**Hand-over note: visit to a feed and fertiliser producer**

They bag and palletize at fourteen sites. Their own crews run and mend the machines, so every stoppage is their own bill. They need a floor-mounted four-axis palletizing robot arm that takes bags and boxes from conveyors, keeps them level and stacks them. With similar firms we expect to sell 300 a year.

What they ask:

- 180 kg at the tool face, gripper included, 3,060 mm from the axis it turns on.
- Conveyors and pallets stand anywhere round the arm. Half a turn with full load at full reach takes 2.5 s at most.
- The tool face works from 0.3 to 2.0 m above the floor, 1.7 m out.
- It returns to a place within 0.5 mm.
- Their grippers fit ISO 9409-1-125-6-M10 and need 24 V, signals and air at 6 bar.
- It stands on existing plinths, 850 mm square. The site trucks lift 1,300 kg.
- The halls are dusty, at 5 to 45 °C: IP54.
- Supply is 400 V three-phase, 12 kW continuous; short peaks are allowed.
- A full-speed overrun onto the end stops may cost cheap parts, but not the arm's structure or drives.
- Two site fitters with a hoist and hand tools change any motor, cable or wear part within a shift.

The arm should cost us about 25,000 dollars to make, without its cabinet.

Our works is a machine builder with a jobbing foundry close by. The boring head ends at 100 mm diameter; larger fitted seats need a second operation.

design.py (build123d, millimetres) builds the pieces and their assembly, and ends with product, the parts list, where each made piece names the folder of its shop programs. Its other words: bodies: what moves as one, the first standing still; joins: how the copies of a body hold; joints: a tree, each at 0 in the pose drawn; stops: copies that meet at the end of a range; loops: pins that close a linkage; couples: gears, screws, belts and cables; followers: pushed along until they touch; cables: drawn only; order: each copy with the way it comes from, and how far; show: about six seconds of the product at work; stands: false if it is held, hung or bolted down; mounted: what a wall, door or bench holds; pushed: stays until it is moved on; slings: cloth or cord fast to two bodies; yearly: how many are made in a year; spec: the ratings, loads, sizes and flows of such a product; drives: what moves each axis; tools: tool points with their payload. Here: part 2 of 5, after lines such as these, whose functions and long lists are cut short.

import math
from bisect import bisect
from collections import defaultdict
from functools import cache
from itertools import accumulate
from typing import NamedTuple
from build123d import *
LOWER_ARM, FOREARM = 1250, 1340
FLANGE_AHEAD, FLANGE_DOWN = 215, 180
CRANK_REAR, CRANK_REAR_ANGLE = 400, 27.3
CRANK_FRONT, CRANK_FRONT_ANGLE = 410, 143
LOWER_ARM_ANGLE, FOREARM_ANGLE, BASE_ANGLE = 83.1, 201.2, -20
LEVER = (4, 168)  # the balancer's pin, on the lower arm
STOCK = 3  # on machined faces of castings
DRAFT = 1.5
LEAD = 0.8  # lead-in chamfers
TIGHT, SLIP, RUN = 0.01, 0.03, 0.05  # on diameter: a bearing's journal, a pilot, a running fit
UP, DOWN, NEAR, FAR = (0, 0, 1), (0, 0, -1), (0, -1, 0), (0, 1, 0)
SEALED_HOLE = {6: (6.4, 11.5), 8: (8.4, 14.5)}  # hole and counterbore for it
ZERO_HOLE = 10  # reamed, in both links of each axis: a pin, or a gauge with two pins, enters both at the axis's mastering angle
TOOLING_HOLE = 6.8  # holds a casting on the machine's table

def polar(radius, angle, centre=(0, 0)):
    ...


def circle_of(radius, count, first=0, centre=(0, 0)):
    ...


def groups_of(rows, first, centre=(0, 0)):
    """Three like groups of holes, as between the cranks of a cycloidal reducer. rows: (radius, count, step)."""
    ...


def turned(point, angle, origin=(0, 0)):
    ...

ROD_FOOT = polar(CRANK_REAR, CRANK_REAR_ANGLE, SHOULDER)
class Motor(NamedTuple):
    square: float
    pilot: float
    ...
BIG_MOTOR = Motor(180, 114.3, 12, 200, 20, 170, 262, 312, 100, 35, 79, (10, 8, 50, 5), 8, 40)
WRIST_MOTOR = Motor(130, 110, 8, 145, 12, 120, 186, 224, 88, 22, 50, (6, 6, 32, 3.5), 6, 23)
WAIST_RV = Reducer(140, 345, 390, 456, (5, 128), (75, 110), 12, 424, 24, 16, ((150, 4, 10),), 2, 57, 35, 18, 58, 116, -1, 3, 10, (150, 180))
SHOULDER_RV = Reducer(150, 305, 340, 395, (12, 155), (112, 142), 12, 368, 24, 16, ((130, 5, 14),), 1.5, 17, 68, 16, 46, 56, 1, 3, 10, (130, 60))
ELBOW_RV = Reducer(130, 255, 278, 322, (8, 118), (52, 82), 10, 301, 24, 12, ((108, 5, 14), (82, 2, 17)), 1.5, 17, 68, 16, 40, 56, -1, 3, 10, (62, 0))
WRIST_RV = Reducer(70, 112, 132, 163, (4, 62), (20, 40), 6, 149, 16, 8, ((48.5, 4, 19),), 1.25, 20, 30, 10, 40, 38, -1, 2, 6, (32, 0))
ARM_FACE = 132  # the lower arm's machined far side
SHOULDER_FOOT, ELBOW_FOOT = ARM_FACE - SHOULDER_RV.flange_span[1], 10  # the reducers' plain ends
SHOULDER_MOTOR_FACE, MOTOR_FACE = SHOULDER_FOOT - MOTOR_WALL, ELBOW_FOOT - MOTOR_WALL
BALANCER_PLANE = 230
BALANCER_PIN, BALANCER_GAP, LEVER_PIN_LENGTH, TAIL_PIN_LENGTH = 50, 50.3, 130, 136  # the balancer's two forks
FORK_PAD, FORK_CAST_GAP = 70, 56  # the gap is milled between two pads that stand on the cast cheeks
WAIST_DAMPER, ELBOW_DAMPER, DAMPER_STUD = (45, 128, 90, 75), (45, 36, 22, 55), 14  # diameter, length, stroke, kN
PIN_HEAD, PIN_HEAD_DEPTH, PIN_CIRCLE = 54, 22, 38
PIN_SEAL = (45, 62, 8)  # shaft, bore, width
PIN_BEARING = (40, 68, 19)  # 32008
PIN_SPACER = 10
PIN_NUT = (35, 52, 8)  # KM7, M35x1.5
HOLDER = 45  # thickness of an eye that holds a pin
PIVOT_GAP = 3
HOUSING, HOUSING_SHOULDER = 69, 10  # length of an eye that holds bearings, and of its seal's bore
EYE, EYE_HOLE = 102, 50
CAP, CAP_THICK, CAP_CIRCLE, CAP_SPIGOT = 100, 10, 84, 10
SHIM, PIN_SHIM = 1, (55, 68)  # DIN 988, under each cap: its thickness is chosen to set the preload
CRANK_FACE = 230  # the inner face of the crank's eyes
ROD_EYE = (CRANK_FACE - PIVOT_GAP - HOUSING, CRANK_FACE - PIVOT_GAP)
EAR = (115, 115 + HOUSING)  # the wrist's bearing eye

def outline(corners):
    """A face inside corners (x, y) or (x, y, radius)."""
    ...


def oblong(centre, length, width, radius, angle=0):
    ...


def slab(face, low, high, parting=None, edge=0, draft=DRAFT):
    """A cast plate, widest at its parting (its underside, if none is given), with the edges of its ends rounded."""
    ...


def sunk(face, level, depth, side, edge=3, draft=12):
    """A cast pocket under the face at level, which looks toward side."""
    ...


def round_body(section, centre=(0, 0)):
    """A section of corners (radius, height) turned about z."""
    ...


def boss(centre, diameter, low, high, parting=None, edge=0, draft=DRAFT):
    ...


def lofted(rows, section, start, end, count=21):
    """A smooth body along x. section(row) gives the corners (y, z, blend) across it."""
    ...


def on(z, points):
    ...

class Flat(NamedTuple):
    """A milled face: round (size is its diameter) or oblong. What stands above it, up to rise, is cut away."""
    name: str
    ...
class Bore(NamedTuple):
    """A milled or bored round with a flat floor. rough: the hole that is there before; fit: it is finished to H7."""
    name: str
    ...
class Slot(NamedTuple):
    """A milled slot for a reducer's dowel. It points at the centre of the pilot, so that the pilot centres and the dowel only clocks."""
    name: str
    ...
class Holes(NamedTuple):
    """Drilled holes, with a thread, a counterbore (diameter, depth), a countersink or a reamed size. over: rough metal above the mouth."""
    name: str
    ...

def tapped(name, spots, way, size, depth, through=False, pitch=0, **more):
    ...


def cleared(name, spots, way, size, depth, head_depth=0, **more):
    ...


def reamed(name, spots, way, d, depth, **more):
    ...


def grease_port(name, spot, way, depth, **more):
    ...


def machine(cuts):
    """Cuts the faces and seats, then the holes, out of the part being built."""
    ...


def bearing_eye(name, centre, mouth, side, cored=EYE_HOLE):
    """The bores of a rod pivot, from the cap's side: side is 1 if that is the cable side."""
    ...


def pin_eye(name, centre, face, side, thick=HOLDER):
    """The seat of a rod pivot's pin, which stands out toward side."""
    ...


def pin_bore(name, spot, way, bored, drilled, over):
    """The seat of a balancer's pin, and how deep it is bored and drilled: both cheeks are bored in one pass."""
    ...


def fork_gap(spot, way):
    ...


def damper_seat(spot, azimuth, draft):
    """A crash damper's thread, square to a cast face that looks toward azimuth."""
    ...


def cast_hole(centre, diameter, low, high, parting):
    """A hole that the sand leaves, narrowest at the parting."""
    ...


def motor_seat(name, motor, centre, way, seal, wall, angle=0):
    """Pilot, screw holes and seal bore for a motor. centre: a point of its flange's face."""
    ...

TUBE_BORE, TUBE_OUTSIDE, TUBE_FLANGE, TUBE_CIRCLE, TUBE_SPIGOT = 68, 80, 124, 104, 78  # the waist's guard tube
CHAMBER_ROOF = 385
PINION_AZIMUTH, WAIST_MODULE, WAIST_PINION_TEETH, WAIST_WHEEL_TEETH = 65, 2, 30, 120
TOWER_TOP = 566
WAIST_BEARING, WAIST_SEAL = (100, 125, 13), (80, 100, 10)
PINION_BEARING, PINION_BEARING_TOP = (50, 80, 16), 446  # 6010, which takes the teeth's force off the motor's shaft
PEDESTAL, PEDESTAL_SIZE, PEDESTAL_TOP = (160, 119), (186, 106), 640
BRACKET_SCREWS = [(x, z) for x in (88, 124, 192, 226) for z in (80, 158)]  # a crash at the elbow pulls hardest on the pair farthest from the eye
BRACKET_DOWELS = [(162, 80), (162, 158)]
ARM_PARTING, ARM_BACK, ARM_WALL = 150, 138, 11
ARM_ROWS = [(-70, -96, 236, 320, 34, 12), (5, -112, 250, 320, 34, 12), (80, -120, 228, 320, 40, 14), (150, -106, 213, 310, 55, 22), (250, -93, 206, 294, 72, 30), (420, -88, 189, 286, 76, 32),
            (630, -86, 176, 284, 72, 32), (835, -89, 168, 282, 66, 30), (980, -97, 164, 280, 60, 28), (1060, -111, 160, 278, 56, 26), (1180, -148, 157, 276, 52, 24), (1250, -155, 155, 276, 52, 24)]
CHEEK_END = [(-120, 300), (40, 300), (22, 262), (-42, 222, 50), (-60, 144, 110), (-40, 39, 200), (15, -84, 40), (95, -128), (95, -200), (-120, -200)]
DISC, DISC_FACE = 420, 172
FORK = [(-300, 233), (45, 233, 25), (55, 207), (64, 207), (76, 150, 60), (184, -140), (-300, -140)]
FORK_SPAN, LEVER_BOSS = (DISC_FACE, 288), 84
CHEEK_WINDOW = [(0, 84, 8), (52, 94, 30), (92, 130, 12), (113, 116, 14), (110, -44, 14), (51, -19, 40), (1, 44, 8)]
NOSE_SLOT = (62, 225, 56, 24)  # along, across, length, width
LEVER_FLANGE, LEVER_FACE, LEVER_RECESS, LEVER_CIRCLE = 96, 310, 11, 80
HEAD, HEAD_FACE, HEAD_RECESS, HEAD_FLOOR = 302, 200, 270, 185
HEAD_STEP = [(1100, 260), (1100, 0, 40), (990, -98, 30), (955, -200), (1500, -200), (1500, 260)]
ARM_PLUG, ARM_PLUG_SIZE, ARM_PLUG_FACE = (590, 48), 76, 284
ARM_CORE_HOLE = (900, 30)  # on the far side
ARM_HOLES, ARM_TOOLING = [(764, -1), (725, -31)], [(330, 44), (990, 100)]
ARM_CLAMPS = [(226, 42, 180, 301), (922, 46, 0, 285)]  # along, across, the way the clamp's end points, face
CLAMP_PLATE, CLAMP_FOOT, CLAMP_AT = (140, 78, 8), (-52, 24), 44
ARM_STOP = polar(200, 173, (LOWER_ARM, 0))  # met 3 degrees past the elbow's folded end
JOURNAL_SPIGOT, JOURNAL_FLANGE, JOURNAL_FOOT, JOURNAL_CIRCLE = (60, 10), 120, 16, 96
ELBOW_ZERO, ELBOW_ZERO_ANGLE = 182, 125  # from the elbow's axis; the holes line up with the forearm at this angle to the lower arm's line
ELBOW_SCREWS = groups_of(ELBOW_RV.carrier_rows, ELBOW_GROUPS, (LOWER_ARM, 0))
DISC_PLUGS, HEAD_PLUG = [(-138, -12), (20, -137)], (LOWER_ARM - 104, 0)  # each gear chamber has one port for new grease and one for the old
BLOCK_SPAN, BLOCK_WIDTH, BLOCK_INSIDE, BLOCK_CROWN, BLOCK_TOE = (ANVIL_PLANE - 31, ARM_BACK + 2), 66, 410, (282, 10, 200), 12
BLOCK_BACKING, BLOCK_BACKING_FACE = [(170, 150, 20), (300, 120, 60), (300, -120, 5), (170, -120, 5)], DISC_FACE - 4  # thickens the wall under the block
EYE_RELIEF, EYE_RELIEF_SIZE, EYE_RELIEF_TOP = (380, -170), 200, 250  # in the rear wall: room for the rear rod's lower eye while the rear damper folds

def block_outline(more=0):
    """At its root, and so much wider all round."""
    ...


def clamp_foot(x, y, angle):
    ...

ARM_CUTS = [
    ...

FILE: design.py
    Bore("core hole", on(ARM_BACK, [ARM_CORE_HOLE]), DOWN, ARM_PLUG_SIZE, ARM_WALL + 2, rough=ARM_PLUG_SIZE - 8),
    Bore("head recess", on(HEAD_FACE, [(LOWER_ARM, 0)]), UP, HEAD_RECESS, HEAD_FACE - HEAD_FLOOR),
    Bore("journal pilot", on(HEAD_FLOOR, [(LOWER_ARM, 0)]), UP, JOURNAL_SPIGOT[0], JOURNAL_SPIGOT[1] + 1, fit=True, lead=LEAD),
    cleared("elbow carrier screws", on(HEAD_FLOOR, ELBOW_SCREWS), UP, ELBOW_RV.carrier_screw, HEAD_FLOOR - ARM_FACE - 7, 15),
    tapped("journal screws", on(HEAD_FLOOR, circle_of(JOURNAL_CIRCLE / 2, 6, 30, (LOWER_ARM, 0))), UP, 10, 22),
    grease_port("elbow grease port", (*HEAD_PLUG, HEAD_FLOOR), UP, HEAD_FLOOR - ARM_FACE - 7),
    *[grease_port("shoulder grease port", spot, UP, 25) for spot in on(DISC_FACE, DISC_PLUGS)],
    Bore("lever pin recess", on(LEVER_FACE + LEVER_RECESS, [LEVER]), UP, LEVER_FLANGE + 4, LEVER_RECESS),
    *pin_bore("lever pin", (*LEVER, LEVER_FACE), UP, LEVER_PIN_LENGTH + 3, LEVER_PIN_LENGTH + 4, over=LEVER_RECESS),
    fork_gap((*LEVER, BALANCER_PLANE), UP),
    tapped("lever pin screws", on(LEVER_FACE, circle_of(LEVER_CIRCLE / 2, 8, 0, LEVER)), UP, 6, 14),
    Flat("plug face", on(ARM_PLUG_FACE, [ARM_PLUG]), UP, ARM_PLUG_SIZE + 14),
    Bore("plug hole", on(ARM_PLUG_FACE, [ARM_PLUG]), UP, ARM_PLUG_SIZE, ARM_WALL + 2, rough=ARM_PLUG_SIZE - 8),
    *[Flat("clamp face", on(z, [(x, y)]), UP, (CLAMP_PLATE[0] + 4, CLAMP_PLATE[1] + 4), rise=16) for x, y, _, z in ARM_CLAMPS],
    *[tapped("clamp plate screws", on(z, clamp_foot(x, y, angle)), UP, 8, 14) for x, y, angle, z in ARM_CLAMPS],
    Holes("tooling holes", on(298, ARM_HOLES + ARM_TOOLING), UP, 9, 168),
]


def arm_section(rear, front, near, facet, drop):
    lean = 4.5
    return [(front, ARM_PARTING, 0), (front - lean, near - drop, 16), (front - facet, near, 14), (rear + 34, near, 12), (rear + lean, near - 14, 12), (rear, ARM_PARTING, 0), (rear + 1, ARM_BACK, 5), (front - 1, ARM_BACK, 5)]


def arm_inner_section(rear, front, near, facet, drop):
    w = ARM_WALL
    return [(front - w - 4, near - drop - w + 2, 12), (front - facet - 3, near - w, 12), (rear + w + 5, near - w, 34), (rear + w, ARM_BACK + w, 14), (front - w, ARM_BACK + w, 14)]


@cache
def lower_arm_outside():
    with BuildPart() as part:
        add(lofted(ARM_ROWS, arm_section, ARM_ROWS[0][0], LOWER_ARM, 34))
        add(slab(outline(CHEEK_END), ARM_BACK - 2, 330, 330, draft=1), mode=Mode.SUBTRACT)
        add(slab(outline(HEAD_STEP), HEAD_FACE - 8, 300, 300, draft=7.5), mode=Mode.SUBTRACT)
        add(slab(outline(FORK), FORK_SPAN[0] - 1, FORK_SPAN[1], draft=0), mode=Mode.SUBTRACT)
        add(slab(outline(CHEEK_WINDOW), 280, 330, 280, draft=-4), mode=Mode.SUBTRACT)
        with BuildSketch(Plane.XZ.offset(-190)):
            with Locations(NOSE_SLOT[:2]):
                SlotOverall(*NOSE_SLOT[2:])
        extrude(amount=-80, mode=Mode.SUBTRACT)
        add(boss((0, 0), DISC, ARM_FACE + 2, DISC_FACE, ARM_PARTING, edge=6))
        add(boss((LOWER_ARM, 0), HEAD, ARM_BACK - 1, HEAD_FACE, ARM_PARTING, edge=4))
        add([boss((0, 0), 402, ARM_FACE - STOCK, ARM_BACK + 2, ARM_BACK + 2, draft=5), boss((LOWER_ARM, 0), 276, ARM_FACE - STOCK, ARM_BACK + 2, ARM_BACK + 2, draft=5)])
        add(boss(ARM_STOP, 72, ARM_FACE - STOCK, ARM_PARTING, ARM_PARTING, draft=3))
        block = slab(block_outline(), BLOCK_SPAN[0] - STOCK, BLOCK_SPAN[1], BLOCK_SPAN[1]) + slab(block_outline(BLOCK_TOE), BLOCK_SPAN[1] - 2 * BLOCK_TOE, BLOCK_SPAN[1], BLOCK_SPAN[1], draft=30)
        add(block - boss((0, 0), BLOCK_INSIDE, 0, ARM_PARTING, ARM_PARTING, draft=-DRAFT))
        add(boss(EYE_RELIEF, EYE_RELIEF_SIZE, ARM_FACE, EYE_RELIEF_TOP, edge=8, draft=1), mode=Mode.SUBTRACT)
        add(boss(LEVER, LEVER_BOSS, DISC_FACE - 4, BALANCER_PLANE - FORK_CAST_GAP / 2))
        add([boss(LEVER, FORK_PAD, DISC_FACE, BALANCER_PLANE - BALANCER_GAP / 2 + STOCK), boss(LEVER, FORK_PAD, BALANCER_PLANE + BALANCER_GAP / 2 - STOCK, FORK_SPAN[1] + 2, FORK_SPAN[1] + 2)])
        add([slab(oblong((x, y), CLAMP_PLATE[0], CLAMP_PLATE[1], 10), z - 14, z + STOCK, draft=3) for x, y, _, z in ARM_CLAMPS])
        add(boss(ARM_PLUG, ARM_PLUG_SIZE + 12, ARM_PLUG_FACE - 6, ARM_PLUG_FACE + STOCK, draft=5))
        add([boss((0, 0), 328, ARM_FACE - 10, ARM_PARTING - 1, ARM_PARTING - 1, draft=-3), boss((LOWER_ARM, 0), 247, ARM_FACE - 10, ARM_FACE + 8 - STOCK, ARM_FACE + 8 - STOCK, draft=-5),
             boss((LOWER_ARM, 0), HEAD_RECESS - 9, HEAD_FLOOR + STOCK, HEAD_FACE + 5, draft=-5)], mode=Mode.SUBTRACT)
    return part.part


@cache
def lower_arm_room():
    """The hollow, with the two holes that carry its core."""
    with BuildPart() as part:
        add(lofted(ARM_ROWS, arm_inner_section, 60, 1086, 26))
        add(boss((0, 0), DISC + 6, 140, DISC_FACE + 2, draft=0), mode=Mode.SUBTRACT)
        add(slab(outline([(x - 16, y, *r) for x, y, *r in HEAD_STEP]), HEAD_FACE - 20, 300, draft=0), mode=Mode.SUBTRACT)
        add(boss(ARM_STOP, 66, 140, ARM_FACE + 47, edge=8, draft=20), mode=Mode.SUBTRACT)
        add(slab(outline(BLOCK_BACKING), 140, BLOCK_BACKING_FACE, draft=5), mode=Mode.SUBTRACT)
        add(boss(EYE_RELIEF, EYE_RELIEF_SIZE + 2 * ARM_WALL, ARM_FACE, EYE_RELIEF_TOP + ARM_WALL, edge=8 + ARM_WALL, draft=1), mode=Mode.SUBTRACT)
        add([slab(oblong(turned((CLAMP_FOOT[0], 0), angle, (x, y)), 32, 80, 12), z - 24, 320, 320, edge=4, draft=3) for x, y, angle, z in ARM_CLAMPS], mode=Mode.SUBTRACT)
        add([boss(ARM_PLUG, ARM_PLUG_SIZE - 8, 240, ARM_PLUG_FACE + 36), boss(ARM_CORE_HOLE, ARM_PLUG_SIZE - 8, ARM_BACK - 36, 170, 170)])
    return part.part


@cache
def make_lower_arm():
    with BuildPart() as part:
        add(lower_arm_outside())
        add(lower_arm_room(), mode=Mode.SUBTRACT)
        machine(ARM_CUTS)
    return part.part


# ---------------------------------------------------------------- forearm

FOREARM_WALL = 10
# along it, top edge, crease, underside, cable side, far side, depth of the facet above the crease
FOREARM_ROWS = [(40, -144, -66, 146, 56, -20, 26), (120, -141, -66, 139, 57, -36, 28), (194, -137, -66, 129, 59, -56, 28), (320, -129, -66, 96, 61, -70, 28), (430, -123, -68, 76, 62, -73, 26), (595, -115, -74, 58, 60, -70, 20),
                (763, -101, -75, 51, 57, -64, 12), (961, -76, -57, 49, 53, -56, 7), (1100, -61, -43, 51, 50, -51, 6), (1215, -50, -32, 57, 48, -48, 6), (1325, -50, -32, 59, 47, -47, 6)]
BARREL, BARREL_FACE, BARREL_FLOOR = 326, ELBOW_FOOT + ELBOW_RV.flange_span[0], 6
TIP, TIP_HALF, WRIST_PIN, TIP_CORE = 128, 66, 42, 37
NAME_PAD = ((330, -20), 128, 76, 67)  # centre, length, width, face
ELBOW_LUG, ELBOW_LUG_SPAN = ((208, -35), 68, 40), (52, 110)
STOP_PLANE, DAMPER_RADIUS = 86, 214
LUG_HALF = ELBOW_LUG[2] / 2 - (STOP_PLANE - ELBOW_LUG_SPAN[0]) * math.tan(math.radians(DRAFT))
ELBOW_BUFFER = (200, ELBOW_LUG[0][1] + LUG_HALF, STOP_PLANE)
LUG_BACKING = ((204, -20), 116, 200, 32)  # thickens the wall under the lug: centre, length, width, inner face

# Upward the lug meets the horn's damper, 14 degrees before the rods lie flat. Downward a damper on the forearm's heel meets the horn, and is spent before wrist motor or upper rod touch
FOREARM_STOPS, HEEL_ANGLE = (-44, 89), 196
HEEL_TOP, HEEL_WEB_SPAN = 112, (-20, 58)
HEEL_FACE = STOP_PLANE * math.tan(math.radians(DRAFT)) - ELBOW_DAMPER[1]  # at the parting
HEEL = [(170, HEEL_FACE, 6), (170, -90, 6), (244, -90, 12), (244, HEEL_FACE, 6)]
HEEL_WEB = [(140, 64), (70, -140), (240, -86, 12), (240, -30, 12)]
HEEL_POCKET, HEEL_POCKET_SPAN = [(174, 6, 8), (142, -98, 8), (226, -72, 8), (226, -42, 8)], (-54, 30)
FOREARM_PLUGS, FOREARM_PLUG_SIZE = [(350, -22, -76), (620, -34, -76), (1070, -8, -56)], 50  # core holes on the far side
SLEEVE_CLAMPS, LEAD_CLAMP = [(480, -50, 0, -78), (815, -22, 28, -70)], (243, -92, 200, -76)  # the last holds the elbow motor's leads
FOREARM_CLAMPS = [*SLEEVE_CLAMPS, LEAD_CLAMP]
FOREARM_TOOLING = [(262, 50), (480, -30), (1180, 0)]
FOREARM_PLUG_ANGLE = 225
ZERO_EAR_SPAN = (-12, 30)

FOREARM_CUTS = [
    Flat("reducer face", on(BARREL_FACE, [(0, 0)]), UP, BARREL + 2, 262),
    Bore("reducer pilot", on(BARREL_FACE, [(0, 0)]), UP, ELBOW_RV.body, BARREL_FACE - BARREL_FLOOR - 8, rough=267, fit=True, lead=LEAD),
    tapped("reducer screws", on(BARREL_FACE, ELBOW_RV.case_holes()), UP, ELBOW_RV.case_screw, 24),
    Slot("case dowel slot", on(BARREL_FACE, [ELBOW_RV.case_dowel]), UP, ELBOW_RV.dowel),
    reamed("zero hole", on(ZERO_EAR_SPAN[1], [(0, ELBOW_ZERO)]), UP, ZERO_HOLE, ZERO_EAR_SPAN[1] - ZERO_EAR_SPAN[0] + 1),
    tapped("lifting eye", [(*polar(BARREL / 2 + 1, 280), -9)], (*polar(1, 280), 0), 12, 26, over=2),
    Flat("tip, cable side", on(TIP_HALF, [(FOREARM, 0)]), UP, TIP + 4),
    Flat("tip, far side", on(-TIP_HALF, [(FOREARM, 0)]), DOWN, TIP + 4),
    Bore("wrist pin bore", on(TIP_HALF, [(FOREARM, 0)]), UP, WRIST_PIN, 2 * TIP_HALF + 0.5, rough=TIP_CORE - 3, fit=True, lead=LEAD),
    tapped("wrist pin set screw", [(FOREARM, TIP / 2, 0)], (0, 1, 0), 10, TIP / 2 - WRIST_PIN / 2 + 2, through=True),
    tapped("elbow buffer", [ELBOW_BUFFER], (0, *polar(1, DRAFT)), 8, 20),
    damper_seat((*turned((DAMPER_RADIUS, -ELBOW_DAMPER[1]), HEEL_ANGLE), STOP_PLANE), HEEL_ANGLE + 90, DRAFT),
    Flat("motor face", on(MOTOR_FACE, [(0, 0)]), DOWN, 250, 30, rise=16),
    *motor_seat("elbow", BIG_MOTOR, (0, 0, MOTOR_FACE), DOWN, (50, 72), BARREL_FLOOR - MOTOR_FACE),
    *[Flat("core hole face", [spot], DOWN, FOREARM_PLUG_SIZE + 26) for spot in FOREARM_PLUGS],
    *[Bore("core hole", [spot], DOWN, FOREARM_PLUG_SIZE, 20, rough=FOREARM_PLUG_SIZE - 8) for spot in FOREARM_PLUGS],
    *[Flat("clamp face", on(z, [turned((CLAMP_FOOT[0], 0), angle, (x, y))]), DOWN, 90) for x, y, angle, z in FOREARM_CLAMPS],
    *[tapped("clamp plate screws", on(z, clamp_foot(x, y, angle)), DOWN, 8, 15) for x, y, angle, z in FOREARM_CLAMPS],
    grease_port("grease port", (*polar(BARREL / 2 + 1, FOREARM_PLUG_ANGLE), 12), (*polar(1, FOREARM_PLUG_ANGLE), 0), 33),
    Holes("tooling holes", on(70, FOREARM_TOOLING), UP, TOOLING_HOLE, 150),
]


def forearm_section(top, crease, under, near, far, facet):
    return [(top, 0, 0), (top + 1.2, near - facet, 7), (crease, near, 6), (under - 2, near, 12), (under, 0, 0), (under - 2, far, 12), (top + 2, far, 17)]


def forearm_inner_section(top, crease, under, near, far, facet):
    w = FOREARM_WALL
    return [(top + w + 1, near - facet - w + 1, 6), (crease + w - 2, near - w, 6), (under - w - 2, near - w, 10), (under - w - 2, far + w, 10), (top + w + 2, far + w, 14)]


@cache
def forearm_outside():
    with BuildPart() as part:
        add(lofted(FOREARM_ROWS, forearm_section, FOREARM_ROWS[0][0], FOREARM_ROWS[-1][0], 28))
        add(boss((0, 0), BARREL + 3, MOTOR_FACE + 1, BARREL_FACE + STOCK, 0, edge=2))
        add(boss((0, 0), 247, MOTOR_FACE - STOCK, MOTOR_FACE + 4, MOTOR_FACE + 4, draft=5))
        add(boss((FOREARM, 0), TIP, -TIP_HALF - STOCK, TIP_HALF + STOCK, 0, edge=2))
        add(slab(oblong(*NAME_PAD[:3], 8), 54, NAME_PAD[3], edge=2, draft=8))
        add(slab(oblong(*ELBOW_LUG, 6), *ELBOW_LUG_SPAN, edge=3))
        add([Rot(0, 0, HEEL_ANGLE) * body for body in (slab(outline(HEEL), HEEL_WEB_SPAN[0] - 2, HEEL_TOP, 0, edge=2), slab(outline(HEEL_WEB), *HEEL_WEB_SPAN, 0, edge=2))])
        add(slab(oblong((212, 60), 64, 9, 4), 52, 68, edge=2, draft=3))
        add(slab(oblong((0, ELBOW_ZERO - 14), 30, 58, 14), *ZERO_EAR_SPAN, 0, edge=2, draft=3))
        add([boss((x, y), FOREARM_PLUG_SIZE + 22, z - STOCK, z + 12, z + 12, draft=5) for x, y, z in FOREARM_PLUGS])
        add([boss(turned((CLAMP_FOOT[0], 0), angle, (x, y)), 84, z - STOCK, z + 26, z + 26, draft=4) for x, y, angle, z in FOREARM_CLAMPS])
        add([boss((0, 0), 266, BARREL_FLOOR, 70, draft=-2), cast_hole((0, 0), 36, -40, 10, 0)], mode=Mode.SUBTRACT)
    return part.part


@cache
def forearm_room():
    """The hollow, with the three holes that carry its core."""
    with BuildPart() as part:
        add(lofted(FOREARM_ROWS, forearm_inner_section, 120, 1296, 26))
        add(boss((0, 0), BARREL + 6, -80, 80, draft=0), mode=Mode.SUBTRACT)
        add(slab(oblong(*LUG_BACKING[:3], 30), LUG_BACKING[3], 80, 80, edge=6, draft=20), mode=Mode.SUBTRACT)
        add([boss(turned((CLAMP_FOOT[0], 0), angle, (x, y)), 82, z - STOCK, z + 25, edge=4, draft=4) for x, y, angle, z in FOREARM_CLAMPS], mode=Mode.SUBTRACT)
        add([boss((x, y), FOREARM_PLUG_SIZE - 8, z - 36, -20, -20, draft=1) for x, y, z in FOREARM_PLUGS])
    return part.part


@cache
def heel_room():
    """Cores out the heel from the far side."""
    return Rot(0, 0, HEEL_ANGLE) * slab(outline(HEEL_POCKET), *HEEL_POCKET_SPAN, HEEL_WEB_SPAN[0] + 6, edge=4, draft=2)


@cache
def make_forearm():
    with BuildPart() as part:
        add(forearm_outside())
        add([forearm_room(), heel_room()], mode=Mode.SUBTRACT)
        machine(FOREARM_CUTS)
    return part.part


# ---------------------------------------------------------------- crank, rods and bracket

CRANK_PINS = [polar(CRANK_REAR, CRANK_REAR_ANGLE), polar(CRANK_FRONT, CRANK_FRONT_ANGLE)]
CRANK_SHAPE = [(372, 223), (204, 174, 500), (-20, 160, 600), (-184, 213, 400), (-300, 283), (-350, 214), (-238, 142, 400), (-128, 48, 300), (-50, -50), (50, -50), (146, 38, 200), (286, 108, 400), (379, 147)]
CRANK_PANEL = [(294, 185, 8), (204, 160, 500), (-22, 146, 600), (-140, 181, 8), (-176, 112, 8), (-112, 52, 20), (-60, 70), (60, 70), (120, 40, 20), (302, 133, 8)]
CRANK_SPAN, CRANK_PARTING = (234, 268), 250
CRANK_SLOT = (112, 56, 68, 24)  # radius, from, through, width
CRANK_HUB, CRANK_HUB_SPAN = 160, (189, 289)
# A 33115 and a 32211 stand back to back, with their load centres 66 apart. While a damper folds they bear 252 and 120 kN at most, of a static 265 and 129
INNER_BEARING, OUTER_BEARING, OUTER_CONE = (75, 125, 37), (55, 100, 26.75), 25
JOURNAL_SEAL, JOURNAL_NUT, JOURNAL_SPACER = (JOURNAL_FLANGE, 140, 10), (50, 70, 11), 17  # KM10; the spacer's length is chosen to set the preload

INNER_SHOULDER = HEAD_FLOOR + JOURNAL_FOOT + INNER_BEARING[2]
OUTER_SHOULDER = INNER_SHOULDER + JOURNAL_SPACER + OUTER_CONE - OUTER_BEARING[2]
CRANK_CAP, CRANK_CAP_CIRCLE = 144, 122
CRANK_CLAMP = (-244, 244, 90, 277)
CRANK_TOOLING = [(254, 146), (-268, 222), (160, 96)]

# The horn is cast on the crank's far side, with a buttress, and a rib round the slot to the hub. Its x runs along the forearm as that meets it from below
HORN_ANGLE, HORN_TIP, HORN_BACK = FOREARM_ANGLE + FOREARM_STOPS[0], 64, -121
HORN_FACE = ELBOW_LUG[0][1] - LUG_HALF - ELBOW_DAMPER[1]
HORN_FACET = HEEL_ANGLE + FOREARM_STOPS[1] - FOREARM_STOPS[0]  # the azimuth of the face that the heel's damper meets
HORN = [(HORN_FACE / math.tan(math.radians(HORN_FACET)), HORN_FACE, 3), (HORN_BACK / math.tan(math.radians(HORN_FACET)), HORN_BACK, 6), (244, HORN_BACK, 6), (244, HORN_FACE, 6)]
HORN_BUTTRESS = {108: [(174, -93, 3), (174, -102, 3), (240, -102, 3), (240, -93, 3)], 244: [(146, -34, 10), (146, -122, 10), (258, -122, 10), (258, -46, 10)]}
HORN_RIB, HORN_RIB_FACE = [(40, 48), (-68, -20), (-76, -170, 30), (60, -150, 400), (160, -128, 300), (236, -124, 8), (236, -34, 8), (140, -1, 200)], 204

CRANK_CUTS = [
    Flat("hub, cap face", on(CRANK_HUB_SPAN[1], [(0, 0)]), UP, CRANK_HUB + 4, 70),
    Flat("hub, seal face", on(CRANK_HUB_SPAN[0], [(0, 0)]), DOWN, CRANK_HUB + 4, 110),
    Bore("hub, seal bore", on(CRANK_HUB_SPAN[0], [(0, 0)]), DOWN, JOURNAL_SEAL[1], JOURNAL_SEAL[2] + 1.5, rough=110, fit=True, lead=LEAD),
    Bore("hub, inner seat", on(CRANK_HUB_SPAN[0], [(0, 0)]), DOWN, INNER_BEARING[1], INNER_SHOULDER - CRANK_HUB_SPAN[0], rough=78, fit=True),
    Bore("hub, room for the cage", on(INNER_SHOULDER, [(0, 0)]), DOWN, 112, 4, rough=78),
    Bore("hub, outer seat", on(CRANK_HUB_SPAN[1], [(0, 0)]), UP, OUTER_BEARING[1], CRANK_HUB_SPAN[1] - OUTER_SHOULDER, rough=78, fit=True, lead=LEAD),
    Bore("hub, shoulder", on(OUTER_SHOULDER, [(0, 0)]), UP, 88, OUTER_SHOULDER - INNER_SHOULDER - 3, rough=78),
    tapped("hub, cap screws", on(CRANK_HUB_SPAN[1], circle_of(CRANK_CAP_CIRCLE / 2, 6, 30)), UP, 6, 15),
    damper_seat((*turned((DAMPER_RADIUS, HORN_FACE), HORN_ANGLE), STOP_PLANE), HORN_ANGLE + 90, -DRAFT),
    *pin_eye("rear eye", CRANK_PINS[0], CRANK_FACE, -1),
    *pin_eye("front eye", CRANK_PINS[1], CRANK_FACE, -1),
    Flat("clamp face", on(CRANK_CLAMP[3], [turned((CLAMP_FOOT[0], 0), CRANK_CLAMP[2], CRANK_CLAMP[:2])]), UP, (76, 30)),
    tapped("clamp plate screws", on(CRANK_CLAMP[3], clamp_foot(*CRANK_CLAMP[:3])), UP, 8, 15),
    Holes("tooling holes", on(CRANK_SPAN[1], CRANK_TOOLING), UP, TOOLING_HOLE, CRANK_SPAN[1] - CRANK_SPAN[0] + 1),
]


@cache
def crank_horn():
    with BuildPart() as part:
        add([slab(outline(HORN), HORN_TIP, STOP_PLANE, STOP_PLANE, edge=2), slab(outline(HORN), STOP_PLANE, CRANK_PARTING - 4, draft=-DRAFT)])
        add(Solid.make_loft([Pos(0, 0, z) * outline(corners).outer_wire() for z, corners in HORN_BUTTRESS.items()], ruled=True))
        add(slab(outline(HORN_RIB), HORN_RIB_FACE, CRANK_PARTING - 2, CRANK_PARTING - 2, edge=3, draft=3))
    return Rot(0, 0, HORN_ANGLE) * part.part


@cache
def crank_casting():
    radius, start, through, width = CRANK_SLOT
    with BuildPart() as part:
        add(slab(outline(CRANK_SHAPE), *CRANK_SPAN, CRANK_PARTING, draft=3))
        add([sunk(outline(CRANK_PANEL), level, 7, side, edge=0, draft=20) for level, side in zip(CRANK_SPAN, (-1, 1))], mode=Mode.SUBTRACT)
        add(crank_horn())
        with BuildSketch(mode=Mode.PRIVATE) as slot:
            SlotArc(CenterArc((0, 0), radius, start, through, mode=Mode.PRIVATE), width)
        add(slab(slot.face(), HORN_RIB_FACE, CRANK_SPAN[1], CRANK_PARTING, draft=-4), mode=Mode.SUBTRACT)
        add(boss((0, 0), CRANK_HUB, CRANK_HUB_SPAN[0] - STOCK, CRANK_HUB_SPAN[1] + STOCK, CRANK_PARTING, edge=5))
        add([boss(pin, EYE, CRANK_FACE - STOCK, CRANK_FACE + HOLDER + STOCK, CRANK_PARTING, edge=5) for pin in CRANK_PINS])
        add(slab(oblong(turned((CLAMP_FOOT[0], 0), CRANK_CLAMP[2], CRANK_CLAMP[:2]), 72, 26, 12), CRANK_SPAN[1] - 4, CRANK_CLAMP[3] + STOCK, draft=4))
        add([cast_hole((0, 0), 78, 195, 300, CRANK_PARTING), cast_hole((0, 0), 114, 180, INNER_SHOULDER - STOCK, INNER_SHOULDER - STOCK)], mode=Mode.SUBTRACT)
    return part.part


@cache
def make_crank():
    with BuildPart() as part:
        add(crank_casting())
        machine(CRANK_CUTS)
    return part.part


REAR_ROD_HALF = [(10, 47), (190, -6, 700), (500, -60, 1200)], [(10, -47), (130, -78, 1200)]  # front and rear edge, to the middle
REAR_ROD_APEX = (LOWER_ARM / 2, -175, 600)
REAR_ROD_POCKET = [(128, -12, 20), (330, -54, 1000), (584, -82, 26), (580, -142, 26), (120, -53, 20)]
REAR_ROD_SPAN = (170, 215)
REAR_ROD_BOSSES = [(84, -22), (LOWER_ARM / 2, -108), (LOWER_ARM - 84, -22)]
ROD_BOSS = 26

REAR_ROD_CUTS = [
    *bearing_eye("lower eye", (0, 0), ROD_EYE[1], 1),
    *bearing_eye("upper eye", (LOWER_ARM, 0), ROD_EYE[0], -1),
    Holes("tooling holes", on(REAR_ROD_SPAN[1] + 2, REAR_ROD_BOSSES), UP, TOOLING_HOLE, 50),
]


def other_end(corners, length):
    return [(length - x, *rest) for x, *rest in reversed(corners)]


@cache
def rear_rod_casting():
    front, rear = REAR_ROD_HALF
    parting = sum(REAR_ROD_SPAN) / 2
    with BuildPart() as part:
        add(slab(outline([*rear, REAR_ROD_APEX, *other_end(rear, LOWER_ARM), *reversed(front + other_end(front, LOWER_ARM))]), *REAR_ROD_SPAN, parting, edge=4, draft=3))
        pockets = [outline(REAR_ROD_POCKET), outline(other_end(REAR_ROD_POCKET, LOWER_ARM))]
        add([sunk(pocket, level, 15, side) for pocket in pockets for level, side in zip(REAR_ROD_SPAN, (-1, 1))], mode=Mode.SUBTRACT)
        add([boss(spot, ROD_BOSS + 6, REAR_ROD_SPAN[0] - 2, REAR_ROD_SPAN[1] + 2, parting, edge=1.5, draft=6) for spot in REAR_ROD_BOSSES])
        add([boss((x, 0), EYE + 2, ROD_EYE[0] - STOCK, ROD_EYE[1] + STOCK, parting, edge=4) for x in (0, LOWER_ARM)])
        add([cast_hole((x, 0), EYE_HOLE, 150, 235, parting) for x in (0, LOWER_ARM)], mode=Mode.SUBTRACT)
    return part.part


@cache
def make_rear_rod():
    with BuildPart() as part:
        add(rear_rod_casting())
        machine(REAR_ROD_CUTS)
    return part.part


UPPER_ROD_DEPTH, UPPER_ROD_SPAN = 66, (187, 224)
UPPER_ROD_BOSSES = [92 + k * (FOREARM - 184) / 4 for k in range(5)]
UPPER_ROD_POCKET = 38

UPPER_ROD_CUTS = [
    *bearing_eye("crank eye", (0, 0), ROD_EYE[0], -1),
    *pin_eye("wrist eye", (FOREARM, 0), EAR[1] + PIVOT_GAP, -1),
    Holes("tooling holes", on(UPPER_ROD_SPAN[1] + 2, [(x, 0) for x in UPPER_ROD_BOSSES[::2]]), UP, TOOLING_HOLE, 42),
]


@cache
def upper_rod_casting():
    half = [(8, 46), (96, UPPER_ROD_DEPTH / 2, 300)]
    edge = half + other_end(half, FOREARM)
    parting = sum(UPPER_ROD_SPAN) / 2
    with BuildPart() as part:
        add(slab(outline(edge + [(x, -y, *r) for x, y, *r in reversed(edge)]), *UPPER_ROD_SPAN, parting, edge=4, draft=3))
        pockets = [oblong(((a + b) / 2, 0), b - a - 46, UPPER_ROD_POCKET, 15) for a, b in zip(UPPER_ROD_BOSSES, UPPER_ROD_BOSSES[1:])]
        add([sunk(pocket, level, 12, side) for pocket in pockets for level, side in zip(UPPER_ROD_SPAN, (-1, 1))], mode=Mode.SUBTRACT)
        add([boss((x, 0), ROD_BOSS + 4, UPPER_ROD_SPAN[0] - 2, UPPER_ROD_SPAN[1] + 2, parting, edge=1.5, draft=6) for x in UPPER_ROD_BOSSES])
        add(boss((0, 0), EYE + 2, ROD_EYE[0] - STOCK, ROD_EYE[1] + STOCK, parting, edge=4))
        add(boss((FOREARM, 0), EYE - 2, EAR[1] + PIVOT_GAP - STOCK, EAR[1] + PIVOT_GAP + HOLDER + STOCK, parting, edge=5))
        add(cast_hole((0, 0), EYE_HOLE, 150, 235, parting), mode=Mode.SUBTRACT)
    return part.part


@cache
def make_upper_rod():
    with BuildPart() as part:
        add(upper_rod_casting())
        machine(UPPER_ROD_CUTS)
    return part.part


BRACKET_LEGS = [(90, 655), (88, 740, 250), (66, 815, 100), (22, 860), (72, 925), (160, 828, 200), (201, 754, 300), (232, 655)]
BRACKET_WINDOW = [(120, 822, 6), (131, 672, 6), (187, 672, 6), (164, 745, 100)]
BRACKET_FOOT = ((PEDESTAL[0], PEDESTAL_TOP + 10.5), 170, 27)  # centre, length, thickness with its stock
BRACKET_SEAT = PEDESTAL_TOP + 22
BRACKET_SPAN, BRACKET_FACE, BRACKET_HEAD = (93, 145), ROD_EYE[0] - PIVOT_GAP, 68

BRACKET_CUTS = [
    *pin_eye("eye", ROD_FOOT, BRACKET_FACE, 1, BRACKET_HEAD),
    Flat("sole", [(BRACKET_FOOT[0][0], PEDESTAL_TOP, PEDESTAL[1])], (0, -1, 0), (180, 116)),
    reamed("dowel holes", [(x, PEDESTAL_TOP, z) for x, z in BRACKET_DOWELS], (0, -1, 0), 10, 25),
    cleared("screw holes", [(x, BRACKET_SEAT + 1, z) for x, z in BRACKET_SCREWS], (0, 1, 0), 12, 24, 1, over=2),
]


@cache
def bracket_casting():
    parting = PEDESTAL[1]
    with BuildPart() as part:
        add(slab(outline(BRACKET_LEGS), *BRACKET_SPAN, parting, draft=3))
        add([sunk(outline(BRACKET_WINDOW), level, 21, side, edge=0, draft=4) for level, side in zip(BRACKET_SPAN, (-1, 1))], mode=Mode.SUBTRACT)
        add(slab(oblong(*BRACKET_FOOT, 3), parting - 53, parting + 53, parting, draft=1))
        add(boss(ROD_FOOT, EYE + 2, BRACKET_FACE - BRACKET_HEAD - STOCK, BRACKET_FACE + STOCK, parting, edge=5))
    return part.part


@cache
def make_rod_bracket():
    with BuildPart() as part:
        add(bracket_casting())
        machine(BRACKET_CUTS)
    return part.part


# ---------------------------------------------------------------- wrist housing, about the middle of the tool face

PIVOT = (FLANGE_AHEAD, FLANGE_DOWN)
EAR_PIN = polar(CRANK_FRONT, CRANK_FRONT_ANGLE, PIVOT)
WRIST_RADIUS, WRIST_WALL, WRIST_UNDER, WRIST_FLOOR = 118, 14, 117, 150
WRIST_SHAPE = [(-135, WRIST_UNDER), (-135, 250), (-86, 318, 20), (-54, 385), (-34, 396), (20, 326, 150), (92, 280, 400), (205, 230), (232, 180), (205, WRIST_UNDER + 10), (170, WRIST_UNDER, 100)]
WRIST_WINDOW = [(20, 178, 8), (20, 278, 12), (114, 224, 60), (152, 178, 12)]
WRIST_MOTOR_TURN = -90  # its plugs look to the far side, out of the forearm's way
WRIST_NOTCH = [(-26, 178, 12), (-26, 410), (146, 410), (146, 178, 8)]  # opens the far wall for them
WRIST_GUSSET = [(-112, 384), (-16, 286), (16, 324), (-36, 400), (-90, 440)]
NECK, NECK_FACE = 166, 77
WRIST_RV_FOOT = NECK_FACE + WRIST_RV.flange_span[0]  # its plain end, which looks up
FORK_BOSS, FORK_FACES, FORK_CORE, EAR_CORE = 110, (71, 120), 60, 57
WRIST_HOLES = [(x, y) for x in (27, 109) for y in (163, 139)]
WRIST_TOOLING = [(112, -56), (112, 56)]
AIR_PORT, AIR_THREAD = (112, WRIST_FLOOR - 5, 0), (13.16, 1.337)  # G1/4, for the gripper
TOOL_SOCKET_AT = (*AIR_PORT[:2], -28)  # for the gripper's valves and sensors
WRIST_RIB = (128, 208)  # the face and the top of the wall across the fork
WRIST_CLIP = (84, 168)
Y_UP, Y_DOWN = (0, 1, 0), (0, -1, 0)

WRIST_CUTS = [
    Flat("reducer face", [(0, NECK_FACE, 0)], Y_DOWN, NECK + 6, 110),
    Bore("reducer pilot", [(0, NECK_FACE, 0)], Y_DOWN, WRIST_RV.body, 24, rough=110, fit=True, lead=LEAD),
    tapped("reducer screws", [(x, NECK_FACE, z) for x, z in WRIST_RV.case_holes()], Y_DOWN, WRIST_RV.case_screw, 17),
    Slot("case dowel slot", [(WRIST_RV.case_dowel[0], NECK_FACE, 0)], Y_DOWN, WRIST_RV.dowel),
    reamed("zero hole", [(-106, WRIST_UNDER, 0)], Y_DOWN, ZERO_HOLE, 15, over=2),  # its mate is the tool face's dowel hole
    Flat("motor face", [(0, WRIST_FLOOR, 0)], Y_UP, 172, 30),
    *motor_seat("wrist", WRIST_MOTOR, (0, WRIST_FLOOR, 0), Y_UP, (35, 52), 25),
    *[Flat("fork face", on(s * FORK_FACES[1], [PIVOT]), (0, 0, s), FORK_BOSS + 4) for s in (1, -1)],
    *[Bore("fork bearing seat", on(s * FORK_FACES[1], [PIVOT]), (0, 0, s), PIN_BEARING[1], FORK_FACES[1] - FORK_FACES[0] + 1, rough=FORK_CORE - 2, fit=True, lead=LEAD) for s in (1, -1)],
    *[tapped("fork cap screws", on(s * FORK_FACES[1], circle_of(CAP_CIRCLE / 2, 6, 30, PIVOT)), (0, 0, s), 6, 15) for s in (1, -1)],
    *bearing_eye("ear", EAR_PIN, EAR[0], -1, cored=0),
    tapped("valve mounting holes", on(WRIST_RADIUS, WRIST_HOLES[1::2]), UP, 8, 16),
    tapped("harness clip screw", on(-WRIST_RADIUS, [WRIST_CLIP]), DOWN, 6, WRIST_WALL + 1, through=True),
    grease_port("grease port", (0, WRIST_RV_FOOT + 2, -NECK / 2), DOWN, 28),
    Flat("port seats", [AIR_PORT, TOOL_SOCKET_AT], Y_UP, 24),
    tapped("tool socket", [TOOL_SOCKET_AT], Y_UP, 16, AIR_PORT[1] - WRIST_UNDER + 3, through=True, pitch=1.5),
    Holes("air port", [AIR_PORT], Y_UP, 11.8, AIR_PORT[1] - WRIST_UNDER + 3, AIR_THREAD[0], AIR_PORT[1] - WRIST_UNDER + 3, AIR_THREAD[1]),
    *[Holes("tooling holes in the walls", on(s * WRIST_RADIUS, WRIST_HOLES[::2]), (0, 0, s), TOOLING_HOLE, WRIST_WALL + 1) for s in (1, -1)],
    Holes("tooling holes in the floor", [(x, WRIST_FLOOR - 4, z) for x, z in WRIST_TOOLING], Y_UP, TOOLING_HOLE, 32),
]


def upright(shape):
    """Turns a shape that stands along z to stand along y."""
    return Rot(-90, 0, 0) * shape


def wrist_plan(radius, length):
    with BuildSketch() as plan:
        Circle(radius)
        Rectangle(length, 2 * radius, align=(Align.MIN, Align.CENTER))
    return plan.face()


@cache
def wrist_outside():
    with BuildPart() as part:
        add(upright(Solid.extrude(Pos(0, 0, 100) * wrist_plan(WRIST_RADIUS, 260), (0, 0, 320))))
        add(slab(outline(WRIST_SHAPE), -125, 125, 0, draft=1), mode=Mode.INTERSECT)
        add(upright(round_body([(0, NECK_FACE - STOCK), (NECK / 2, NECK_FACE - STOCK), (NECK / 2, WRIST_UNDER - 9, 12), (NECK / 2 + 16, WRIST_UNDER + 4), (0, WRIST_UNDER + 4)])))
        add(boss(PIVOT, FORK_BOSS + 4, -FORK_FACES[1] - STOCK, FORK_FACES[1] + STOCK, 0, edge=2, draft=1))
        gusset = [on(EAR[0] - 14, WRIST_GUSSET), on(EAR[1] - 18, [polar(49, angle, EAR_PIN) for angle in (245, 295, 330, 10, 90)])]
        add(Solid.make_loft([Wire.make_polygon(corners) for corners in gusset], ruled=True))
        add(boss(EAR_PIN, EYE + 2, EAR[0] - STOCK, EAR[1] + STOCK, edge=3))
    return part.part


@cache
def wrist_room():
    """Room for the motor, the forearm's tip, the ear's cap and the reducer, the two windows and the notch."""
    with BuildPart() as part:
        add(upright(Solid.extrude(Pos(0, 0, WRIST_FLOOR - 4) * wrist_plan(WRIST_RADIUS - WRIST_WALL, 150), (0, 0, 300))))
        add(upright(boss((0, 0), 170, WRIST_FLOOR - 10, WRIST_FLOOR + STOCK, draft=5)), mode=Mode.SUBTRACT)
        add(slab(outline([(WRIST_RIB[0], 100), (WRIST_RIB[0], WRIST_RIB[1], 4), (160, WRIST_RIB[1]), (160, 100)]), -110, 110, draft=0), mode=Mode.SUBTRACT)
        add(slab(outline([(138, 60), (138, 300), (320, 300), (320, 60)]), -FORK_FACES[0], FORK_FACES[0], 0, draft=1))
        add([slab(outline(WRIST_WINDOW), *sorted((s * (WRIST_RADIUS - WRIST_WALL - 1), s * (WRIST_RADIUS + 22))), draft=0) for s in (1, -1)])
        add(slab(outline(WRIST_NOTCH), -WRIST_RADIUS - 3, -90, draft=0))
        add([boss(EAR_PIN, EYE + 12, 0, EAR[0] - STOCK, draft=1), boss(EAR_PIN, EAR_CORE, EAR[0] - 10, EAR[1] - HOUSING_SHOULDER, draft=0)])
        add(boss(PIVOT, FORK_CORE, -FORK_FACES[1] - 30, FORK_FACES[1] + 30, 0, draft=0.6))
        add(upright(round_body([(0, 40), (62, 42), (62, NECK_FACE + 21), (45, WRIST_FLOOR - 24, 6), (16, WRIST_FLOOR - 24), (16, WRIST_FLOOR + 10), (0, WRIST_FLOOR + 10)])))
    return part.part


@cache
def make_wrist_housing():
    with BuildPart() as part:
        add(wrist_outside())
        add(wrist_room(), mode=Mode.SUBTRACT)
        machine(WRIST_CUTS)
    return part.part


# ---------------------------------------------------------------- turned pieces


def section(*corners):
    """Corners (diameter, height) or (diameter, height, chamfer) of a turned piece, as corners (radius, height)."""
    points = [Vector(c[0] / 2, c[1]) for c in corners]
    ends = []
    for k, (corner, here) in enumerate(zip(corners, points)):
        ends += [here + (other - here).normalized() * corner[2] for other in (points[k - 1], points[(k + 1) % len(points)])] if corner[2:] else [here]
    return [(round(p.X, 4), round(p.Y, 4)) for p in ends]


def spin(corners):
    """Adds a section, turned about z, to the part being built."""
    revolve(Plane.XZ * outline(corners), axis=Axis.Z)


def cord_groove(diameter, middle, cord, backed=0):
    """The groove for an O-ring on a pilot, which squeezes it by a fifth. backed: the width of a back-up ring below it."""
    floor, low, high = diameter - 1.6 * cord, middle - 0.7 * cord - backed, middle + 0.7 * cord
    return [(diameter - SLIP, low), (floor, low), (floor, high), (diameter - SLIP, high)]


class Thread(NamedTuple):
    """A thread that is cut on the lathe."""
    d: float
    pitch: float
    start: float
    end: float
    male: bool = True

    @property
    def relief(self):
        return self.d - 1.6 * self.pitch if self.male else self.d + 0.6

    def listed(self):
        return {"male": self.male, "d": self.d, "pitch": self.pitch, "from": [0, 0, self.start], "to": [0, 0, self.end]}


def threaded_end(thread, journal):
    """From a journal over a relief to the tip of a nut's thread."""
    shoulder = thread.start - 2 * thread.pitch
    return [(journal + TIGHT, shoulder, LEAD), (thread.relief, shoulder), (thread.relief, thread.start), (thread.d, thread.start), (thread.d, thread.end, 1.2), (0, thread.end)]


def spacer_section(bore, outside, length):
    return section((bore + 0.2, 0, 0.5), (outside, 0, 0.5), (outside, length, 0.5), (bore + 0.2, length, 0.5))


def cap_section(outside, seat, spigot, hollow, roof=1):
    return section((0, roof), (hollow, roof), (hollow, -spigot), (seat - SLIP, -spigot, LEAD), *cord_groove(seat, -spigot / 2, CAP_CORD), (seat - SLIP, 0), (outside, 0, 0.5), (outside, CAP_THICK, 1), (0, CAP_THICK))


# Rod pivots
CAP_CORD = 2
PIN_SHOULDER = PIVOT_GAP + HOUSING_SHOULDER
PIN_STACK = PIN_SHOULDER + 2 * PIN_BEARING[2] + PIN_SPACER
PIN_THREAD = Thread(PIN_NUT[0], 1.5, PIN_STACK + 1, PIN_STACK + 10)
PIN_SECTION = section((0, -PIN_HEAD_DEPTH), (PIN_HEAD - SLIP, -PIN_HEAD_DEPTH, LEAD), (PIN_HEAD - SLIP, 2, 0.5), (PIN_SEAL[0], 2), (PIN_SEAL[0], PIN_SHOULDER, LEAD), (PIN_BEARING[0] + TIGHT, PIN_SHOULDER), *threaded_end(PIN_THREAD, PIN_BEARING[0]))
PIN_CUTS = [tapped("screws", on(-PIN_HEAD_DEPTH, circle_of(PIN_CIRCLE / 2, 6, 30)), DOWN, 8, 17.5)]
PIN_SPACER_SECTION = spacer_section(PIN_BEARING[0], 48, PIN_SPACER)
CAP_SECTION = cap_section(CAP, PIN_BEARING[1], CAP_SPIGOT, 58)  # its spigot presses a bearing's outer ring through a shim
CAP_CUTS = [cleared("screws", on(CAP_THICK, circle_of(CAP_CIRCLE / 2, 6, 30)), UP, 6, CAP_THICK + 1, 6.5)]


@cache
def make_pivot_pin():
    with BuildPart() as part:
        spin(PIN_SECTION)
        machine(PIN_CUTS)
    return part.part


@cache
def make_pivot_spacer():
    with BuildPart() as part:
        spin(PIN_SPACER_SECTION)
    return part.part


@cache
def make_pivot_cap():
    with BuildPart() as part:
        spin(CAP_SECTION)
        machine(CAP_CUTS)
    return part.part


# The crank's journal; heights run from the floor of the lower arm's head
JOURNAL_SEAT = INNER_SHOULDER - HEAD_FLOOR
JOURNAL_STACK = JOURNAL_SEAT + JOURNAL_SPACER + OUTER_CONE
JOURNAL_THREAD = Thread(JOURNAL_NUT[0], 1.5, JOURNAL_STACK + 1, JOURNAL_STACK + 13)
JOURNAL_SECTION = section((0, -JOURNAL_SPIGOT[1]), (JOURNAL_SPIGOT[0] - SLIP, -JOURNAL_SPIGOT[1], LEAD), (JOURNAL_SPIGOT[0] - SLIP, 0), (JOURNAL_FLANGE, 0, 0.5), (JOURNAL_FLANGE, JOURNAL_FOOT, 1.5),
                          (INNER_BEARING[0] + TIGHT, JOURNAL_FOOT), (INNER_BEARING[0] + TIGHT, JOURNAL_SEAT, 1), (OUTER_BEARING[0] + TIGHT, JOURNAL_SEAT), *threaded_end(JOURNAL_THREAD, OUTER_BEARING[0]))
JOURNAL_CUTS = [cleared("screws", on(JOURNAL_FOOT, circle_of(JOURNAL_CIRCLE / 2, 6, 30)), UP, 10, JOURNAL_FOOT + 1, 10.5)]
JOURNAL_SPACER_SECTION = spacer_section(OUTER_BEARING[0], 66, JOURNAL_SPACER)
CRANK_CAP_SPIGOT = 8
CRANK_CAP_SECTION = cap_section(CRANK_CAP, OUTER_BEARING[1], CRANK_CAP_SPIGOT, 86, roof=5)
CRANK_CAP_CUTS = [cleared("screws", on(CAP_THICK, circle_of(CRANK_CAP_CIRCLE / 2, 6, 30)), UP, 6, CAP_THICK + 1, 6.5)]


@cache
def make_crank_journal():
    with BuildPart() as part:
        spin(JOURNAL_SECTION)
        machine(JOURNAL_CUTS)
    return part.part


@cache
def make_journal_spacer():
    with BuildPart() as part:
        spin(JOURNAL_SPACER_SECTION)
    return part.part


@cache
def make_crank_cap():
    with BuildPart() as part:
        spin(CRANK_CAP_SECTION)
        machine(CRANK_CAP_CUTS)
    return part.part


# The wrist's pivot
WRIST_PIN_HALF, WRIST_PIN_GROOVE = FORK_FACES[1] - CAP_SPIGOT - SHIM, (37, 12)  # the groove takes the set screw
WRIST_SEAL = (50, PIN_BEARING[1], 8)
WRIST_SLEEVE = WRIST_PIN_HALF - PIN_BEARING[2] - TIP_HALF
WRIST_PIN_STEP, WRIST_SLEEVE_BORE = TIP_HALF - 0.5, PIN_BEARING[0] + RUN
WRIST_PIN_END = [(WRIST_PIN_GROOVE[0], WRIST_PIN_GROOVE[1] / 2), (WRIST_PIN - SLIP, WRIST_PIN_GROOVE[1] / 2), (WRIST_PIN - SLIP, WRIST_PIN_STEP - 2), (PIN_BEARING[0] + TIGHT, WRIST_PIN_STEP),
                 (PIN_BEARING[0] + TIGHT, WRIST_PIN_HALF, 1), (0, WRIST_PIN_HALF)]
WRIST_PIN_SECTION = section(*[(d, -z, *chamfer) for d, z, *chamfer in reversed(WRIST_PIN_END)], *WRIST_PIN_END)
WRIST_SLEEVE_SECTION = section((WRIST_SLEEVE_BORE, 0, 0.5), (WRIST_SEAL[0], 0, 0.5), (WRIST_SEAL[0], WRIST_SLEEVE, 1.2), (WRIST_SLEEVE_BORE, WRIST_SLEEVE, 0.5))


@cache
def make_wrist_pin():
    with BuildPart() as part:
        spin(WRIST_PIN_SECTION)
    return part.part


@cache
def make_wrist_sleeve():
    with BuildPart() as part:
        spin(WRIST_SLEEVE_SECTION)
    return part.part


# Tool face to ISO 9409-1-125-6-M10: 160 h8 outside, 80 H7 recess, six M10 and a 10 H7 dowel hole on 125
TOOL_FACE, TOOL_RECESS, TOOL_CIRCLE, TOOL_BODY, TOOL_THICK, TOOL_PORT = 160, (80, 8), 125, 148, 33, 20.5
TOOL_SEAT = WRIST_RV_FOOT - WRIST_RV.length
TOOL_GROUPS = 90
TOOL_SECTION = section((0, TOOL_RECESS[1]), TOOL_RECESS, (TOOL_RECESS[0], 0, 0.5), (TOOL_FACE - SLIP, 0, LEAD), (TOOL_FACE - SLIP, 6), (142, 6), (142, 14), (TOOL_BODY, 14), (TOOL_BODY, TOOL_THICK, 1),
                       (WRIST_RV.carrier, TOOL_THICK, LEAD), (WRIST_RV.carrier, TOOL_SEAT), (40, TOOL_SEAT), (40, 14), (0, 14))
TOOL_CUTS = [
    cleared("carrier screws", on(0, groups_of(WRIST_RV.carrier_rows, TOOL_GROUPS)), DOWN, WRIST_RV.carrier_screw, TOOL_SEAT + 0.5, 10),
    tapped("tool screws", on(0, circle_of(TOOL_CIRCLE / 2, 6)), DOWN, 10, 16),
    reamed("tool dowel", on(0, [polar(TOOL_CIRCLE / 2, 30)]), DOWN, 10, 12),
    Slot("carrier dowel slot", on(TOOL_SEAT, [WRIST_RV.dowel_in_carrier(TOOL_GROUPS)]), UP, WRIST_RV.dowel),
    grease_port("grease port", (0, -TOOL_BODY / 2, TOOL_PORT), NEAR, 57),
]


@cache
def make_tool_flange():
    with BuildPart() as part:
        spin(TOOL_SECTION)
        machine(TOOL_CUTS)
    return part.part


# The guard tube takes the harness through the waist's grease; heights run from the base's floor
TUBE_FOOT, TUBE_LENGTH, TUBE_PILOT = 8, 234, 14
TUBE_SECTION = section((TUBE_BORE, -TUBE_PILOT, 1.5), (TUBE_SPIGOT - SLIP, -TUBE_PILOT, LEAD), *cord_groove(TUBE_SPIGOT, -TUBE_PILOT / 2, CAP_CORD), (TUBE_SPIGOT - SLIP, 0), (TUBE_FLANGE, 0, 0.5),
                       (TUBE_FLANGE, TUBE_FOOT, 0.5), (TUBE_OUTSIDE, TUBE_FOOT), (TUBE_OUTSIDE, TUBE_LENGTH, 2), (TUBE_BORE, TUBE_LENGTH, 2))
TUBE_CUTS = [cleared("screws", on(TUBE_FOOT, circle_of(TUBE_CIRCLE / 2, 4, 45)), UP, 6, TUBE_FOOT + 1)]


@cache
def make_guard_tube():
    with BuildPart() as part:
        spin(TUBE_SECTION)
        machine(TUBE_CUTS)
    return part.part


# ---------------------------------------------------------------- gears

PRESSURE_ANGLE, BACKLASH = 20, 0.06  # taken off each gear's teeth


class Teeth(NamedTuple):
    module: float
    count: int
    low: float
    high: float

    @property
    def tip(self):
        return self.module * (self.count + 2)

    @property
    def root(self):
        return self.module * (self.count - 2.5)

    def gaps(self):
        """The involute gaps between the teeth; a tooth points along x."""
        pitch = self.module * self.count / 2
        base = pitch * math.cos(math.radians(PRESSURE_ANGLE))
        involute = lambda r: math.sqrt(r * r - base * base) / base - math.acos(base / r)
        half_gap = lambda r: math.degrees((math.pi * self.module / 2 + BACKLASH) / 2 / pitch + involute(max(r, base)) - involute(pitch))
        start, end = max(base, self.root / 2), self.tip / 2 + 0.1
        flanks = [[polar(r, side * half_gap(r)) for r in (start, 0.6 * start + 0.4 * end, end)] for side in (-1, 1)]
        floor = [polar(self.root / 2, side * half_gap(start)) for side in (-1, 1) if start > self.root / 2]
        with BuildSketch() as gap:
            with BuildLine():
                for flank in flanks:
                    ThreePointArc(*flank)
                Polyline(flanks[0][0], *floor, flanks[1][0])
                Polyline(flanks[0][2], (end + 0.5, 0), flanks[1][2])
            make_face()
        cutter = Solid.extrude(Pos(0, 0, self.low) * gap.face(), (0, 0, self.high - self.low))
        return [Rot(0, 0, 360 * (k + 0.5) / self.count) * cutter for k in range(self.count)]


def meshing(azimuth, driver, driven):
    """The turn of a gear that lies toward azimuth from its mate, which has a tooth along x."""
    return azimuth + 180 - 180 / driven + azimuth * driver / driven


class Pinion(NamedTuple):
    """Keyed to a motor's shaft and drawn onto its end by a screw. Heights run from the motor's flange."""
    motor: Motor
    sleeve: float
    stem: float
    teeth: Teeth
    screw: int  # its length
    journal: tuple = ()  # diameter and span of a bearing's seat
    start: float = 4

    @property
    def seat(self):
        return self.motor.shaft_length - 2 * self.motor.end_screw + 1 + self.screw

    @property
    def keyway(self):
        """Width, reach from the axis, and end."""
        width, height, _, sunk_by = self.motor.key
        return width, self.motor.shaft / 2 + height - sunk_by + 0.3, self.motor.shaft_length - 6

    def section(self):
        shaft, floor, teeth = self.motor.shaft, self.motor.shaft_length, self.teeth
        relief, (hole, head) = 2 * math.ceil(self.keyway[1] + 0.6), SEALED_HOLE[self.motor.end_screw]
        mouth = [(head, teeth.high), (head, self.seat)] if self.seat < teeth.high else []
        shoulder = [(self.sleeve, floor + 10, 2), (self.stem, floor + 10)]
        if self.journal:
            d, low, high = self.journal
            shoulder = [(self.sleeve, low - 3), (d, low), (d, high), (self.stem, high)]
        return section((shaft, self.start, LEAD), (self.sleeve, self.start, 0.5), *shoulder, (self.stem, teeth.low),
                       (teeth.tip, teeth.low), (teeth.tip, teeth.high, 0.5), *mouth, (hole, self.seat), (hole, floor), (relief, floor), (relief, self.keyway[2]), (shaft, self.keyway[2]))

    def build(self):
        width, reach, end = self.keyway
        with BuildPart() as part:
            spin(self.section())
            Box(reach, width, end, align=(Align.MIN, Align.CENTER, Align.MIN), mode=Mode.SUBTRACT)
            add(self.teeth.gaps(), mode=Mode.SUBTRACT)
        return part.part


PINION_JOURNAL = (PINION_BEARING[0] + TIGHT, TOWER_TOP - PINION_BEARING_TOP, TOWER_TOP - PINION_BEARING_TOP + PINION_BEARING[2])
WAIST_PINION = Pinion(BIG_MOTOR, 49, 54, Teeth(WAIST_MODULE, WAIST_PINION_TEETH, 184, 210), 30, PINION_JOURNAL)
ARM_PINION = Pinion(BIG_MOTOR, 50, 21, Teeth(ELBOW_RV.module, ELBOW_RV.sun_teeth, 143, 164), 100)
SHOULDER_PINION = Pinion(BIG_MOTOR, 50, 21, Teeth(SHOULDER_RV.module, SHOULDER_RV.sun_teeth, 163, 184), 100)
WRIST_PINION = Pinion(WRIST_MOTOR, 35, 21, Teeth(WRIST_RV.module, WRIST_RV.sun_teeth, 108, 121), 50)


@cache
def make_waist_pinion():
    return WAIST_PINION.build()


@cache
def make_arm_pinion():
    return ARM_PINION.build()

@cache
def make_shoulder_pinion():
    return SHOULDER_PINION.build()


@cache
def make_wrist_pinion():
    return WRIST_PINION.build()


CENTRE_GEAR_LENGTH, CENTRE_GEAR_NECK, CENTRE_GEAR_BORE = 108, 107, TUBE_OUTSIDE + 6
CENTRE_GEAR_JOURNAL = WAIST_BEARING[0] + 0.025  # m5
CENTRE_GEAR_FOOT = CHAMBER_ROOF + WAIST_BEARING[2] - CENTRE_GEAR_LENGTH
SUN, WHEEL = Teeth(WAIST_RV.module, WAIST_RV.sun_teeth, 17, 37), Teeth(WAIST_MODULE, WAIST_WHEEL_TEETH, 68, 90)
